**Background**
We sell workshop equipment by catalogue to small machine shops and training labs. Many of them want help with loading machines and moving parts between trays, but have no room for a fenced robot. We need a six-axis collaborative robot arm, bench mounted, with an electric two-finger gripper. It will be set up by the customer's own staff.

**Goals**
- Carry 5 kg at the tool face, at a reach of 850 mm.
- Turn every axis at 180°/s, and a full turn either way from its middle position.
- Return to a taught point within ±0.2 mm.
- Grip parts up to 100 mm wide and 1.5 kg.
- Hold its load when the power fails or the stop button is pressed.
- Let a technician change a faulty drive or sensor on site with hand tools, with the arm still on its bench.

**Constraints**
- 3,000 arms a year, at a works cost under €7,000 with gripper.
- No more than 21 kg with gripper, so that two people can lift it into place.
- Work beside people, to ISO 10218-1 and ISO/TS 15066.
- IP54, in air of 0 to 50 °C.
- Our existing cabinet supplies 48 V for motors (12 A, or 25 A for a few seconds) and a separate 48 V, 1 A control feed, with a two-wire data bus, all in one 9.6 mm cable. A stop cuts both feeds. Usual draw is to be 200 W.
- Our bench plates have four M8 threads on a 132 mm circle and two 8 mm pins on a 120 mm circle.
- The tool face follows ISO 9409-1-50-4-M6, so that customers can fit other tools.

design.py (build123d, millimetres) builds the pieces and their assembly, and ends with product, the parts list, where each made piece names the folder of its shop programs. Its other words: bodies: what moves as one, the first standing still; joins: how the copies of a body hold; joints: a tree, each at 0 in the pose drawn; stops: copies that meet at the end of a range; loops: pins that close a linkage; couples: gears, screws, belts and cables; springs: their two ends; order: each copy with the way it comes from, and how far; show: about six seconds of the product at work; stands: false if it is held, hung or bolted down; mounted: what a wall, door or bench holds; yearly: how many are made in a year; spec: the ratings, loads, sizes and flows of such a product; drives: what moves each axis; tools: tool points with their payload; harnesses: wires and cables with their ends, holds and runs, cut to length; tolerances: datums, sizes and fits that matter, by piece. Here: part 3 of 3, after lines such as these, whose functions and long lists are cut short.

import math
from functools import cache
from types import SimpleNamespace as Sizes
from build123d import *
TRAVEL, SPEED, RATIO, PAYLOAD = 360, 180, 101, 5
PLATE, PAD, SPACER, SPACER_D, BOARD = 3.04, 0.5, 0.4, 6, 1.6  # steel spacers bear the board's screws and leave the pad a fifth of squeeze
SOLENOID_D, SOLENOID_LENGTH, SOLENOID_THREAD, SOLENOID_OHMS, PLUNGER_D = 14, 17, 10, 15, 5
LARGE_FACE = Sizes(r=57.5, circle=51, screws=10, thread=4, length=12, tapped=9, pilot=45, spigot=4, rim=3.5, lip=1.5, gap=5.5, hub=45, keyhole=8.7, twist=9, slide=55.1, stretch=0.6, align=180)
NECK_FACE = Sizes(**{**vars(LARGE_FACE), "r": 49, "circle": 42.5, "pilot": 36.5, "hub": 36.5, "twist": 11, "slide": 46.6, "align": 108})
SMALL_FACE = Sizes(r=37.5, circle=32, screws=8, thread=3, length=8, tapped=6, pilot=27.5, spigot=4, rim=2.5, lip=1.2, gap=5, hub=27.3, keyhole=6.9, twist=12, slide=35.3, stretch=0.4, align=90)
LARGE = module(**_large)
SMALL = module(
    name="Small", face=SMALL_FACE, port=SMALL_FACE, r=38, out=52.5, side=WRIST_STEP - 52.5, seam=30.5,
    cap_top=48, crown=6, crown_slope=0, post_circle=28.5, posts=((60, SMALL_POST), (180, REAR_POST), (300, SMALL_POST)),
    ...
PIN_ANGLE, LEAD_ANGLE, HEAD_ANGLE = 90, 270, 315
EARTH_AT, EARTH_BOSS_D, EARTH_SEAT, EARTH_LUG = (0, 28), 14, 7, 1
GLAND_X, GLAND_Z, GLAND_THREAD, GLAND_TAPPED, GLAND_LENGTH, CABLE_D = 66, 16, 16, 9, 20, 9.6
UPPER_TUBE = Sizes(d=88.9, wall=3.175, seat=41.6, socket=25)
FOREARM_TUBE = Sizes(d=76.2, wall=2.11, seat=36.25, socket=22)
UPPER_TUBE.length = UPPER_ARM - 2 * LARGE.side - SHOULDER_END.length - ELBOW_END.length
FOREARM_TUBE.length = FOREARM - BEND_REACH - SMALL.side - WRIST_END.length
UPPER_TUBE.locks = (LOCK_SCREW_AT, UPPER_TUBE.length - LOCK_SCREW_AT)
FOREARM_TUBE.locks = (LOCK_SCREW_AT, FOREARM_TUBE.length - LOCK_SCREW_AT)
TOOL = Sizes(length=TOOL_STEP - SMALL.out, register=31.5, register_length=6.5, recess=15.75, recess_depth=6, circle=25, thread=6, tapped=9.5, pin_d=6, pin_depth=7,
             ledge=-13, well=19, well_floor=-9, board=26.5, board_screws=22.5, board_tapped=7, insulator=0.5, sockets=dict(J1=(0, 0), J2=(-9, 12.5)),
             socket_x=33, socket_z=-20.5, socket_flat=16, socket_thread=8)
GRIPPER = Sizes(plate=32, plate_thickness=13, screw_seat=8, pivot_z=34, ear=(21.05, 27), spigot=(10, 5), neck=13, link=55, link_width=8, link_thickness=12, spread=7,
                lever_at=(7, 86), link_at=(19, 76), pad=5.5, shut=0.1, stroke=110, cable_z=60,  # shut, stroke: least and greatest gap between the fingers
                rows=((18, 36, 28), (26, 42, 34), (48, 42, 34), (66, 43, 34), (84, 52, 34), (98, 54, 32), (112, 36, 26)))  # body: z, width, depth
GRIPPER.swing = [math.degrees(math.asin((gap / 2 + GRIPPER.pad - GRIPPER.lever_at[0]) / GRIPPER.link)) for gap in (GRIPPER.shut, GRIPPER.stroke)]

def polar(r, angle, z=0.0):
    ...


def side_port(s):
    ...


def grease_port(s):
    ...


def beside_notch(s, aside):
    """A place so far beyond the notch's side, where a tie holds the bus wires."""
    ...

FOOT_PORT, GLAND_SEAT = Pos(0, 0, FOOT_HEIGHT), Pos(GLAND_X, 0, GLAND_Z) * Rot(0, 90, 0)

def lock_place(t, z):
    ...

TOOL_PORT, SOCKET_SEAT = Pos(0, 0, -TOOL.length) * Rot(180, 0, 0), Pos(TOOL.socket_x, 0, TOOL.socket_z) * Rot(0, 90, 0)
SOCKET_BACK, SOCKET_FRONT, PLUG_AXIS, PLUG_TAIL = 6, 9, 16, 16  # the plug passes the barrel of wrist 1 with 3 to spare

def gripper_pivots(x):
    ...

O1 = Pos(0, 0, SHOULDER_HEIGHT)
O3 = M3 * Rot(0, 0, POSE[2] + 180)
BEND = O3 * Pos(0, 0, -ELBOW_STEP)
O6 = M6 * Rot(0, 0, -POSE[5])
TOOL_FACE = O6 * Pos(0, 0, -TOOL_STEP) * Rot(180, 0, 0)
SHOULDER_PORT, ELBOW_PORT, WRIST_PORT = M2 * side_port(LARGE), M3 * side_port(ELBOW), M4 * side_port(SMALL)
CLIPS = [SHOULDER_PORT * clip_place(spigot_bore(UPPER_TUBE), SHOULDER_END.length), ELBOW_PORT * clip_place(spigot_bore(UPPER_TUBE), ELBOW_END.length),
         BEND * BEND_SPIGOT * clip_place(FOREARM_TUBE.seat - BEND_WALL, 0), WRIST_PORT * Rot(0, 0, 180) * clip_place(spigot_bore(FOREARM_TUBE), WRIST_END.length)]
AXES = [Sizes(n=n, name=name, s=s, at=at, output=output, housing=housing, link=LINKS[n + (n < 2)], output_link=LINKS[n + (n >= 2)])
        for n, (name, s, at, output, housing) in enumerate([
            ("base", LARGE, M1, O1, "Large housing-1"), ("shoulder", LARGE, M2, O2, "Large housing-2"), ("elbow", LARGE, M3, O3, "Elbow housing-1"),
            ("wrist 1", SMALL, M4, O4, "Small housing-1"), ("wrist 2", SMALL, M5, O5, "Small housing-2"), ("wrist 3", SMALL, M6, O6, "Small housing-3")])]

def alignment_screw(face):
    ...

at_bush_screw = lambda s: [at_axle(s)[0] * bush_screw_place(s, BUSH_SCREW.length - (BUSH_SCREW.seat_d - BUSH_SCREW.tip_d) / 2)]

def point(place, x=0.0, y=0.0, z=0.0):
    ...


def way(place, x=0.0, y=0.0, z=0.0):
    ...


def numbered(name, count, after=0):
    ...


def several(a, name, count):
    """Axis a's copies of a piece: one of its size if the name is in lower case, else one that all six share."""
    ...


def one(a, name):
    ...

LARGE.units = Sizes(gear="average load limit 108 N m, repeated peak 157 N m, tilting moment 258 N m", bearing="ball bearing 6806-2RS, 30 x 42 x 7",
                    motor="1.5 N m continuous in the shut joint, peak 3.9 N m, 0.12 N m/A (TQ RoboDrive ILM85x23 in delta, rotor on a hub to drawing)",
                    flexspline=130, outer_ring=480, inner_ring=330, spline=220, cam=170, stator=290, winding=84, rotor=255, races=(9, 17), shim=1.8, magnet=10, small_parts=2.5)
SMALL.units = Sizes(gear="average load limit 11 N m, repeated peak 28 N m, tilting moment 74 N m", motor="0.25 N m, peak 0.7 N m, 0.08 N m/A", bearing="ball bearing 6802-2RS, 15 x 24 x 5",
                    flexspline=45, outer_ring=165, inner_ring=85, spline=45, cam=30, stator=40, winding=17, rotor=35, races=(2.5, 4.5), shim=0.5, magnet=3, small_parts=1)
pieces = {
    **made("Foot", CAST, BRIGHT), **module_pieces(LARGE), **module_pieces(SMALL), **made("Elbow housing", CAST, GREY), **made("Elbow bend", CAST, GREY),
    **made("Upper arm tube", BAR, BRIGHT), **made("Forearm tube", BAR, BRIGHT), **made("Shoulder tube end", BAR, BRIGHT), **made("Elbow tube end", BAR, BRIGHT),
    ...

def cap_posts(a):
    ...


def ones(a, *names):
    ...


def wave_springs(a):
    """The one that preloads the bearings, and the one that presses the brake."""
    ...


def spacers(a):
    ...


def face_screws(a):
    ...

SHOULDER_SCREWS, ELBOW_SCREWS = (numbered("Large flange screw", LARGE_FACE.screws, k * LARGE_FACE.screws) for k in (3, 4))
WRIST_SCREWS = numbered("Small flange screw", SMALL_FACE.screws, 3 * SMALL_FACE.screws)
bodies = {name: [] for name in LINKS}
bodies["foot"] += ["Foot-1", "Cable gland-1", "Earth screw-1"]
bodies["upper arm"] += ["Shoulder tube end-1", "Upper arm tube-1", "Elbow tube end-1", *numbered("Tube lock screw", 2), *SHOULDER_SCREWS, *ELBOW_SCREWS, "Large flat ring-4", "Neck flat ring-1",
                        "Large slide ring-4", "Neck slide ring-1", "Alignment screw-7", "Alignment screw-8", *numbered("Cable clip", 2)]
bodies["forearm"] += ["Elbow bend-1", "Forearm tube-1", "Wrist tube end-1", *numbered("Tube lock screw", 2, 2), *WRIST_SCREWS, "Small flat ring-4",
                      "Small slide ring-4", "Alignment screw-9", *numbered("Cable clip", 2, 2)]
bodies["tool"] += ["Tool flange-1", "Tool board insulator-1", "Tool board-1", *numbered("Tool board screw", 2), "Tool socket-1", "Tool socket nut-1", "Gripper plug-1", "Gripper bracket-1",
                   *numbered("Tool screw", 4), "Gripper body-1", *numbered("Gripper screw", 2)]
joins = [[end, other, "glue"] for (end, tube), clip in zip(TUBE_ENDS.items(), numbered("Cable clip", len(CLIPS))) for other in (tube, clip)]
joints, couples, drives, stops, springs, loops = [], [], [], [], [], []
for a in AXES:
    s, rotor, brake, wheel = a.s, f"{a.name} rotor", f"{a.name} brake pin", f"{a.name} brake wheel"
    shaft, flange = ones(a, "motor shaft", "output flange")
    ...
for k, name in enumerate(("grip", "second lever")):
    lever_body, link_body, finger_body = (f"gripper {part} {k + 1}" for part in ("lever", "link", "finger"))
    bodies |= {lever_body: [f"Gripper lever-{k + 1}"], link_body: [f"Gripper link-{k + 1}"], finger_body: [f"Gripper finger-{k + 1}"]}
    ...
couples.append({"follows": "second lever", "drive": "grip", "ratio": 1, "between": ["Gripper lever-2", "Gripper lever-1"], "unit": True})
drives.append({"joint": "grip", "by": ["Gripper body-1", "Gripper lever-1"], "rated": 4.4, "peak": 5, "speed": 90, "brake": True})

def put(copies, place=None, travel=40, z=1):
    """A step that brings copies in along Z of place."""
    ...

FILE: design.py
def module_steps(a, port_screws):
    """One joint module, built aside, with the screws preset in its port."""
    s, name = a.s, a.name
    above, below = (lambda copies, z=z: put(copies, a.at, 130, z) for z in (1, -1))
    front, rear = zip(several(a, "bearing inner ring", 2), several(a, "bearing outer ring", 2))
    lower_washer, upper_washer = several(a, "friction washer", 2)
    return {"group": f"{name} module", "steps": [
        put(a.housing), above([one(a, "stator"), *several(a, "end winding", 2)]),
        {"group": f"{name} shaft", "steps": [put(one(a, "motor shaft")), above(one(a, "rotor")), below(list(front)), above(list(rear))]},
        above(f"@{name} shaft"), *map(above, [wave_springs(a)[0], one(a, "end shield"), several(a, "Shield screw", 3), several(a, "Plate dowel", 2), one(a, "lead guide")]),
        # Collar and hub are pressed on while the shaft's gear end stands on an anvil. Before the hub, the brake's slip is measured under a gauge ring and the shim picked.
        *map(above, [one(a, "brake collar"), lower_washer, one(a, "brake wheel"), upper_washer, one(a, "brake shim"), wave_springs(a)[1], one(a, "encoder hub")]),
        # The wave generator is pressed on with the shaft's other end on the anvil. The gear floats in its seat: the shaft is turned while its screws are tightened,
        # crosswise and in three stages, which centres it on the wave generator within 0.02. The ripple of the motor's current proves it.
        below(one(a, "motor seal")), below(ones(a, "flexspline", "crossed roller outer ring", "crossed roller inner ring", "circular spline", "wave generator")),
        below(several(a, "gear screw", s.gear_screws)),
        {"group": f"{name} output", "steps": [put(one(a, "output flange")), above(one(a, "hollow axle")), above(one(a, "output seal")), put(one(a, "Grease plug"), a.output * grease_port(s))]},
        below(f"@{name} output"), below(several(a, "output screw", s.output_screws)), above(one(a, "encoder disc")),
        {"group": f"{name} plate", "steps": [put(one(a, "inner plate")), above(spacers(a)), above(ones(a, "Brake solenoid", "Brake pin", "Brake pin spring")),
                                             below(one(a, "Encoder read head")), below(several(a, "Read head screw", 2)), below(one(a, "axle bush"))]},
        *map(above, [f"@{name} plate", several(a, "Plate screw", 2), *ones(a, "thermal pad", "drive board"), cap_posts(a)]),
        # The magnet is bonded to its bush on a mandrel, and not to the axle.
        {"group": f"{name} magnet", "steps": [put(one(a, "wire bush")), below(one(a, "encoder magnet"))]},
        above(f"@{name} magnet"), put(one(a, "Wire bush screw"), a.at * at_bush_screw(s)[0], 70), above(one(a, "cap gasket")),
        put(port_screws, a.at * side_port(s))]}


def twist_on(group, place, face, z, alignment, *rings):
    """A group comes onto a twist-lock face (z 1: it brings the keyholes, -1: the screws); the alignment screw locks it, and the rings cover the screws."""
    turn = {"at": point(place), "axis": way(place, z=1), "angle": -z * face.twist}
    # A slide ring is opened at its slit. A flat ring is closed: it waits, stretched, on the piece beside the face and is pulled over
    return [{**put(f"@{group}", place, 30, z), "turn": turn}, put(alignment, place * alignment_screw(face), 20), *[{"put": [ring], "in_place": "opened"} for ring in rings]]


def end_with_clip(end, clip, port):
    """An end piece gets its cable clip, and is then bonded into its tube."""
    return [{"group": f"tube end {clip}", "steps": [put(end), put(f"Cable clip-{clip}", port)]}, put(f"@tube end {clip}", port, z=-1)]


def twist_output(group, a):
    return twist_on(group, a.output, a.s.face, 1 if a.n < 2 else -1, *ones(a, "Alignment screw", "slide ring", "flat ring"))


base, shoulder, elbow, wrist_1, wrist_2, wrist_3 = AXES
order = [
    put("Foot-1"), put("Cable gland-1", GLAND_SEAT), put("Earth screw-1", O1, 60), put(face_screws(base), O1),
    module_steps(base, face_screws(shoulder)), *twist_output("base module", base),
    module_steps(shoulder, SHOULDER_SCREWS), *twist_output("shoulder module", shoulder),
    {"group": "upper tube", "steps": [put("Upper arm tube-1"), *end_with_clip("Shoulder tube end-1", 1, SHOULDER_PORT), *end_with_clip("Elbow tube end-1", 2, ELBOW_PORT),
                                      put(numbered("Tube lock screw", 2), SHOULDER_PORT * lock_place(UPPER_TUBE, 0))]},
    *twist_on("upper tube", SHOULDER_PORT, LARGE_FACE, 1, "Alignment screw-7", "Large slide ring-4", "Large flat ring-4"),
    module_steps(elbow, ELBOW_SCREWS), *twist_on("elbow module", ELBOW_PORT, NECK_FACE, -1, "Alignment screw-8", "Neck slide ring-1", "Neck flat ring-1"),
    {"group": "forearm tube", "steps": [put("Elbow bend-1"), put("Cable clip-3", CLIPS[2]), put("Forearm tube-1", WRIST_PORT, z=-1), *end_with_clip("Wrist tube end-1", 4, WRIST_PORT),
                                        put(numbered("Tube lock screw", 2, 2), WRIST_PORT * lock_place(FOREARM_TUBE, 0)), put(face_screws(elbow), O3)]},
    *twist_output("forearm tube", elbow),
    module_steps(wrist_1, WRIST_SCREWS), *twist_on("wrist 1 module", WRIST_PORT, SMALL_FACE, -1, "Alignment screw-9", "Small slide ring-4", "Small flat ring-4"),
    module_steps(wrist_2, face_screws(wrist_1)), *twist_output("wrist 2 module", wrist_1),
    module_steps(wrist_3, face_screws(wrist_2)), *twist_output("wrist 3 module", wrist_2),
    {"group": "tool end", "steps": [put("Tool flange-1"), put("Tool board insulator-1", O6), put("Tool board-1", O6), put(numbered("Tool board screw", 2), O6),
                                    put("Tool socket-1", TOOL_FACE * SOCKET_SEAT), put("Tool socket nut-1", TOOL_FACE * SOCKET_SEAT), put(face_screws(wrist_3), O6)]},
    *twist_output("tool end", wrist_3),
    *[put(copies, a.at) for a in AXES for copies in (one(a, "cap"), several(a, "Cap screw", 3))],
    put("Gripper bracket-1", TOOL_FACE), put(numbered("Tool screw", 4), TOOL_FACE, 60),
    put(["Gripper body-1", *numbered("Gripper lever", 2), *numbered("Gripper link", 2), *numbered("Gripper finger", 2)], TOOL_FACE),
    *[put(f"Gripper screw-{k + 1}", TOOL_FACE * place, 20) for k, place in enumerate(gripper_pivots(0))],
    put("Gripper plug-1", TOOL_FACE * SOCKET_SEAT),  # pushed on; only its coupling nut, which is drawn in one with it, is turned
]

# ---------------------------------------------------------------- wiring
# The base cable brings two supplies and the RS-485 bus from the cabinet. They go on from board to board, by J1 and J6 on the axle's side and by J2 and J7 on the port's.
# +48V, limited to 12 A (25 A for seconds), feeds the bridges and nothing else. The elbow's board passes it on to the wrists through a 6.3 A fuse and J8.
# Braking energy returns by the same wires to the cabinet's chopper (54 V, into 2.2 ohm), which lies on the arm's side of the stop contacts and draws its power there.
# CONTROL, 48 V limited to 1 A, feeds the rest. From it each drive board makes 12 V, 1 A (gate drivers, brake) and 3.3 V (controller, encoders),
# and the tool board 24 V, 0.6 A for the gripper, which takes its two outputs and four inputs at the M8 socket. The cable's earth core and the drain of its screens are screwed to the foot.
# A board's bridge feeds the motor at J3 with the current of the rated torque at a gear efficiency of 75 %. Its low-side switch pulls the brake solenoid in at J4,
# one joint after another, and holds it at 25 % duty. The arm's weight rests the brake wheel on the pin, so the motor first takes the load and turns the wheel clear
# within the play between two of its arms; only then is the pin pulled, and no joint travels until the coil's current has shown the pin to move.
# The motor encoder comes in at J5. The output encoder, a chip beside the axle's magnet, is calibrated against it
# and tells which of the 101 motor turns the joint stands in; the index then gives the exact place.
# The stop button at the cabinet gives the drives 0.5 s to slow the arm, and then opens both supplies, each by contacts of its own. No motor can feed CONTROL,
# so the gates go dead and all six brake pins drop whatever the firmware does. The second channel: each 12 V converter shuts off when +48V falls under 40 V,
# and a motor at full speed gives only 38 V.
# Through axles and tubes run fine-stranded wires in a long, loose lay, tied with the joint in the middle of its range; in the forearm they are sleeved.
# Among them the bus is a twisted pair of its own from plug to plug, filtered at each board. It has a screen of its own in the base cable, and none where it twists with the joints.
# Places are (x, y, height over the board). tails: each plug's free length and way to its tie, which is on a cap post or in the notch; lean: the slope there
LARGE.wiring = Sizes(motor="AWG16 PTFE", amps=11.9, plug_amps=16, pitch=2.1, motor_leads=84.5, motor_way=((-4, -33, 11), (-12, -20, 15), (-22, -16, 20), (-23, -23, 26)), lean=-0.55,
                     post=(42.8, 0, 15), along=(0, 1, -0.6), to_axle=((37, 10, 12), (22, 6, 20), (8, 0, 25)), brake_way=((-8, 30, 18), (-12, 31, 16)),
                     tails=dict(J1=(54, (9, -15, 26), (32, -12, 21)), J8=(68, (-2, -18, 23), (30, -14, 21)), J6=(28, (39, -14, 17)),
                                J2=(58, (23, 24, 26), (36, 27, 20), (45, 23, 9)), J7=(35, (35, 18, 15), (40, 21, 12))))
SMALL.wiring = Sizes(motor="AWG22 PTFE", amps=1.9, plug_amps=6, pitch=1.1, motor_leads=59, motor_way=((-4, -20, 17), (-12, -18, 18)), lean=1,
                     post=(15.8, 20.3, 8), along=(-1, -0.4, 0.8), to_axle=((8, 12, 15), (3, 5, 17)), brake_way=((-8, 18, 18), (-12, 21, 12)),
                     tails=dict(J1=(39, (22, 7, 18), (25, 17, 8)), J6=(37, (16, 9, 12), (24, 17, 6)),
                                J2=(33, (23, -3, 18), (26, -1, 12)), J7=(45, (15, -9, 13), (25, -7, 11))))


def socket_end(a, ref):
    return {"board": one(a, "drive board"), "ref": ref}


def arch(a, start, end, height):
    """Two points that lead wires from one place on the board up and over to another."""
    return [point(a.at, *(p + (q - p) * part for p, q in zip(start, end[:2])), a.s.board_top + height - 1) for part in (0.25, 0.75)]


def unit_leads(a, name, unit, at, ref, loop, length, pitch, wires, **plug):
    """The leads of a motor, solenoid or read head, with the plug that goes into the joint's board. loop: their way over it, or the height of a plain arch."""
    through = [point(a.at, *at[:2], a.s.board_top + 3)] * (at[2] < a.s.board_z)
    over = [over_board(a, *place) for place in loop] if isinstance(loop, tuple) else arch(a, at, a.s.sockets[ref], loop)
    return {"name": f"{a.name} {name} leads", "after": one(a, "drive board"),
            "ends": {"unit": {"on": unit, "by": "lead", "at": point(a.at, *at), "out": way(a.at, z=1), "row": way(a.at, x=1), "pitch": pitch},
                     "board": {**socket_end(a, ref), **plug}},
            "runs": [["unit", length, *through, *over, "board"]],
            "wires": [[net, f"unit.{k + 1}", f"board.{k + 1}", size, amps] for k, (net, size, amps) in enumerate(wires)]}


def joint_leads(a):
    s, w = a.s, a.s.wiring
    return [unit_leads(a, "motor", several(a, "end winding", 2)[1], polar(s.lead_circle, LEAD_ANGLE, s.winding_top), "J3", w.motor_way, w.motor_leads, w.pitch,
                       [(phase, f"{w.motor} {colour}", w.amps) for phase, colour in zip("UVW", ("brown", "blue", "yellow"))], fitted_in_place=True, amps=w.plug_amps),
            unit_leads(a, "brake", one(a, "Brake solenoid"), (-4.5, s.pin_circle - 3, s.plate_z + PLATE + SOLENOID_LENGTH), "J4", w.brake_way, 23, 1,
                       [("+12V", "AWG28 PTFE red", 0.2), ("BRAKE", "AWG28 PTFE black", 0.2)]),
            unit_leads(a, "encoder", one(a, "Encoder read head"), polar(s.head_circle, HEAD_ANGLE, s.plate_z + PLATE), "J5", 12, 29, 0.75,
                       [(net, f"AWG30 PTFE {colour}", 0.03) for net, colour in (("+3V3", "red"), ("GND", "black"), ("ENCODER_A", "white"), ("ENCODER_B", "green"), ("INDEX", "yellow"))])]


def twisted(*via):
    return {"via": list(via), "cover": "twisted"}


def gathered(a, tie, hold, refs, step):
    """A harness's end at a drive board: its plugs, the tie that gathers their wires, and the runs between. They are plugged and closed after step."""
    plugs = {f"{a.name} {ref}": ref for ref in refs}
    tails = [(plug, *a.s.wiring.tails[ref]) for plug, ref in plugs.items()]
    return Sizes(tie=tie, plugs=list(plugs), holds={tie: {**hold, "after": step}}, ends={plug: {**socket_end(a, ref), "after": step} for plug, ref in plugs.items()},
                 runs=[twisted(plug, length, *(over_board(a, *at) for at in places), tie) for plug, length, *places in tails])


def over_board(a, x, y, height):
    return point(a.at, x, y, a.s.board_top + height)


def axle_side(a, step, refs=("J1", "J6")):
    s, w = a.s, a.s.wiring
    side = gathered(a, f"{a.name} post", {"tie": cap_posts(a)[0], "at": over_board(a, *w.post), "along": way(a.at, *w.along)}, refs, step)
    # No plug passes the narrow axle of a wrist: there the crimped wires are threaded first, and then latched into their housings.
    if s is SMALL:
        for end in side.ends.values():
            end["fitted_in_place"] = True
    side.way_out = [*(over_board(a, *at) for at in w.to_axle), point(a.at, z=s.axle_top + 3), point(a.at, z=s.axle_foot)]
    return side


def port_side(a, step):
    s = a.s
    hold = {"tie": one(a, "inner plate"), "at": point(a.at, *beside_notch(s, -2.3), s.plate_z + PLATE / 2), "along": way(a.at, *polar(s.wiring.lean, s.notch[0], -1))}
    side = gathered(a, f"{a.name} notch", hold, ("J2", "J7"), step)
    side.way_out = [point(a.at, s.side - s.port.spigot - 3, 0, 1)]
    return side


PAIR = "AWG26 flex PTFE twisted pair"  # bought twisted, with a lay of 15 and no jacket: 120 ohm
SIGNALS = (("CONTROL", "AWG26 flex PTFE orange", 0.6), ("BUS_A", f"{PAIR} white", 0.03), ("BUS_B", f"{PAIR} blue", 0.03))


def bus_link(name, after, near, far, lengths, gauge, amps, supply="+48V", clips=(), cover="twisted"):
    """Both supplies and the bus, from one board to the next. lengths: from tie to tie, or by way of the clips in a tube's ends."""
    holds = {f"clip {n}": {"by": f"Cable clip-{n}", "at": point(CLIPS[n - 1]), "along": way(CLIPS[n - 1], z=1)} for n in clips}
    if clips:
        first, second = holds
        trunk = [twisted(near.tie, lengths[0], *near.way_out, first), {"via": [first, lengths[1], second], "cover": cover}, twisted(second, lengths[2], *far.way_out[::-1], far.tie)]
    else:
        trunk = [twisted(near.tie, *lengths, *near.way_out, *far.way_out[::-1], far.tie)]
    (power, signal), (far_power, far_signal) = near.plugs, far.plugs
    wires = [[net, f"{power}.{k}", f"{far_power}.{k}", f"AWG{gauge} flex PTFE {colour}", amps] for k, (net, colour) in enumerate([("GND", "black"), (supply, "red")], 1)]
    wires += [[net, f"{signal}.{k}", f"{far_signal}.{k}", wire, current] for k, (net, wire, current) in enumerate(SIGNALS, 1)]
    return {"name": f"{name} bus", "after": after, "ends": near.ends | far.ends, "holds": near.holds | holds | far.holds, "runs": [*near.runs, *trunk, *far.runs], "wires": wires}


def base_cable():
    """The first stretch of the 6 m cable to the cabinet, which loses 1.2 V at 12 A. In the foot its cores are spliced to the arm's finer wires."""
    side = axle_side(base, "@base module")
    power, signal = side.plugs
    side.ends[power]["fitted_in_place"] = True
    onward = [("GND", f"{power}.1", "AWG16 flex PTFE black", 12), ("+48V", f"{power}.2", "AWG16 flex PTFE red", 12),
              *((net, f"{signal}.{k}", wire, amps) for k, (net, wire, amps) in enumerate(SIGNALS, 1))]
    sizes = ("2.5 mm2 black", "2.5 mm2 red", "0.25 mm2 orange", "0.14 mm2 twisted pair white", "0.14 mm2 twisted pair blue")
    cores = [(net, f"splice.{k}", size, amps) for k, ((net, _, _, amps), size) in enumerate(zip(onward, sizes), 1)]
    cores += [("PE", "earth.1", "2.5 mm2 green-yellow", 0), ("PE", "screen drain.1", "0.5 mm2 grey", 0)]
    lug = lambda level, out: {"on": "Earth screw-1", "by": "ring M4", "at": [*EARTH_AT, EARTH_SEAT + level * EARTH_LUG], "out": out, "row": [0, 0, 1]}
    return {"name": "base cable", "after": "Earth screw-1",
            "ends": {"cabinet": {"by": "open", "at": [198, 210, CABLE_FLOOR], "out": [0, -1, 0]},
                     "strip": {"by": "strip", "at": point(GLAND_SEAT, z=-24), "along": [-1, 0, 0]},
                     "splice": {"by": "splice", "at": point(GLAND_SEAT, z=-48), "along": [-1, 0, 0]}, **side.ends,
                     "earth": lug(0, [0, -1, 0]), "screen drain": lug(1, [1, 0, 0])},
            "holds": {"gland": {"by": "Cable gland-1", "at": point(GLAND_SEAT, z=12), "along": [-1, 0, 0]}, **side.holds},
            "runs": [["cabinet", 274, [190, 110, CABLE_FLOOR], [145, 28, CABLE_FLOOR + 4], "gland", 36, "strip"], ["strip", 24, "splice"],
                     twisted("splice", 232, *side.way_out[::-1], side.tie), *side.runs, ["strip", 53, "earth"], ["strip", 47, "screen drain"]],
            "cables": [{"kind": "3x2.5 + 1x0.25 + (2x0.14 screened twisted pair) screened hybrid robot cable with drain wire", "d": CABLE_D, "from": "cabinet", "to": "strip",
                        "cores": [[net, str(k), str(k), size, amps] for k, (net, _, size, amps) in enumerate(cores, 1)]}],
            "wires": [[net, f"{start}.{k}", *rest] for start, rows in (("strip", cores), ("splice", onward)) for k, (net, *rest) in enumerate(rows, 1)]}


def wrist_link(a, b, amps):
    return bus_link(a.name, f"@{a.name} module", axle_side(a, f"@{a.name} module"), port_side(b, f"@{b.name} module"), [152], 20, amps)


def tool_link():
    """The tool takes CONTROL alone, and returns it by the fourth pin of J6."""
    side = axle_side(wrist_3, "@tool end", ["J6"])
    pins = [("+48V>CONTROL", 1, "AWG26 flex PTFE orange", 0.4), ("GND", 4, "AWG26 flex PTFE black", 0.4), *((net, k, wire, amps) for k, (net, wire, amps) in enumerate(SIGNALS[1:], 2))]
    return {"name": "tool bus", "after": "Tool socket-1", "ends": {"tool": {"board": "Tool board-1", "ref": "J1"}, **side.ends}, "holds": side.holds,
            "runs": [twisted("tool", 132, *side.way_out[::-1], side.tie), *side.runs],
            "wires": [[net, f"tool.{k}", f"{side.plugs[0]}.{pin}", wire, amps] for k, (net, pin, wire, amps) in enumerate(pins, 1)]}


def forearm_link():
    near = axle_side(elbow, "@forearm tube", ("J8", "J6"))
    near.way_out.append(point(BEND, 20, 0, 0))
    return bus_link("forearm", "Tube lock screw-4", near, port_side(wrist_1, "@wrist 1 module"), (330, 248, 74), 20, 3.6, "FUSED>+48V", clips=(3, 4), cover="sleeve")


TOOL_PINS = list(zip(("ANALOG_1", "ANALOG_2", "INPUT_2", "INPUT_1", "+24V", "OUTPUT_2", "OUTPUT_1", "GND"),
                     ("white", "brown", "green", "yellow", "grey", "pink", "blue", "red"), (0.01, 0.01, 0.01, 0.01, 0.6, 0.1, 0.1, 0.6)))
PLUG_X, CABLE_FLOOR = TOOL.socket_x + PLUG_AXIS, CABLE_D / 2 + 0.1
harnesses = [
    *(harness for a in AXES for harness in joint_leads(a)),
    base_cable(),
    bus_link("shoulder", "@base module", port_side(base, "@base module"), axle_side(shoulder, "@shoulder module"), [246], 16, 12),
    bus_link("upper arm", "Tube lock screw-2", port_side(shoulder, "@upper tube"), port_side(elbow, "@elbow module"), (124, 221, 105), 16, 12, clips=(1, 2)),
    forearm_link(), wrist_link(wrist_1, wrist_2, 2.4), wrist_link(wrist_2, wrist_3, 1.2), tool_link(),
    {"name": "tool socket leads", "after": "Tool socket-1",
     "ends": {"socket": {"on": "Tool socket-1", "by": "lead", "at": point(TOOL_FACE * SOCKET_SEAT, z=-SOCKET_BACK), "out": way(TOOL_FACE, x=-1), "row": way(TOOL_FACE, y=1), "pitch": 0.8},
              "board": {"board": "Tool board-1", "ref": "J2", "fitted_in_place": True}},
     "runs": [["socket", 36, "board"]],
     "wires": [[net, f"socket.{k + 1}", f"board.{k + 1}", f"AWG28 PTFE {colour}", amps] for k, (net, colour, amps) in enumerate(TOOL_PINS)]},
    {"name": "gripper cable", "after": "Gripper plug-1",
     "ends": {"plug": {"on": "Tool socket-1", "drawn": "Gripper plug-1", "by": "M8 8", "at": point(TOOL_FACE, PLUG_X, 0, TOOL.socket_z + PLUG_TAIL),
                       "out": way(TOOL_FACE, x=1), "exit": way(TOOL_FACE, z=1)},
              "gripper": {"on": "Gripper body-1", "by": "mould", "at": point(TOOL_FACE, GRIPPER.ear[0] + 0.4, 0, GRIPPER.cable_z), "out": way(TOOL_FACE, x=1)}},
     "runs": [["plug", 85, point(TOOL_FACE, PLUG_X + 1, 0, 35), "gripper"]],
     "cables": [{"kind": "8x0.14 sensor cable", "d": 4.5, "from": "plug", "to": "gripper",
                 "cores": [[net, str(k + 1), str(k + 1), colour, amps] for k, (net, colour, amps) in enumerate(TOOL_PINS)]}]},
]


def fit(r, z, size, **more):
    return {"at": [0, -r, z], "size": size, **more}


def module_tolerances(s, housings):
    """The seats that keep the wave generator within the gear's float, and the press fits."""
    gear_z, bearing_z, spigot = s.shoulder - 2, s.rear_bearing + 2, s.stator + s.shield_press
    housing = {"datums": [[0, -s.spline, s.shoulder], [0, -s.gear_seat, gear_z]],
               "features": [fit(s.gear_seat, gear_z, "H7"), fit(s.bearing, s.front_bearing + 2, "H6", position=0.02), fit(s.stator, s.deck - 1, "H6", position=0.02)]}
    shield = {"datums": [[0, -s.post_circle, s.deck], [0, -spigot, s.deck - 1]],
              "features": [fit(spigot, s.deck - 1, "js6"), fit(s.bearing, bearing_z, "H6", position=0.02)]}
    fits = {"output flange": [fit(s.axle_d / 2, s.axle_foot + 3, "JS7"), fit(s.spline, s.spline_face + 1, "H7")],
            "hollow axle": [fit(s.axle_d / 2 + s.axle_press, s.axle_foot + 3, "js6")],
            "motor shaft": [fit(s.cam_bore + s.cam_press, s.spline_face + 3, "js5"), fit(s.cam_bore + s.hub_press, s.hub_z, "js5")],
            "brake collar": [fit(s.cam_bore, s.wheel_z, "H6")], "encoder hub": [fit(s.cam_bore, s.disc_z, "H6")]}
    return {**dict.fromkeys(housings, housing), f"{s.name} end shield": shield, **{f"{s.name} {name}": {"features": features} for name, features in fits.items()}}


product = {
    "name": "Six-axis collaborative robot arm, 5 kg payload, with two-finger gripper",
    "yearly": 3000,
    "pieces": pieces, "bodies": bodies, "joins": joins, "joints": joints, "couples": couples, "loops": loops, "stops": stops, "springs": springs, "drives": drives,
    # The arm is rated 5 kg at its flange, and less further out: the wrists' 11 N m allow 3.5 kg at 155 mm, where the fingers grip; this gripper holds 2 kg.
    "tools": [{"on": "Tool flange-1", "at": point(TOOL_FACE), "payload_kg": PAYLOAD}],
    "order": order, "harnesses": harnesses,
    "tolerances": module_tolerances(LARGE, ["Large housing", "Elbow housing"]) | module_tolerances(SMALL, ["Small housing"])
    | {"Tool flange": {"features": [fit(TOOL.register, -TOOL.register_length / 2, "h8")]}},
    "stands": False, "mounted": ["Foot-1"],
    "show": [{"move": {"shoulder": -48, "elbow": 13, "wrist 1": 29, "wrist 2": -7, "wrist 3": 60, "grip": 66}, "seconds": 1.3},
             {"move": {"grip": -3}, "seconds": 0.8},
             {"move": {"base": -60, "shoulder": -16, "elbow": 36, "wrist 1": 9, "wrist 2": -77, "wrist 3": 200}, "seconds": 1.3},
             {"move": {"base": -115, "shoulder": -56, "elbow": 26, "wrist 1": 24, "wrist 2": -7, "wrist 3": 370}, "seconds": 1.3},
             {"move": {"grip": 66}, "seconds": 0.8},
             {"move": {"base": 0, "shoulder": 0, "elbow": 0, "wrist 1": 0, "wrist 2": 0, "wrist 3": 0, "grip": 0}, "seconds": 2.2}],
    "spec": {"grams": 19000, "volts": 48, "watts": 200, "ip": 54, "celsius": [0, 50], "mates": [["Foot-1", "PCD 132"], ["Tool flange-1", "PCD 50"]]},
}
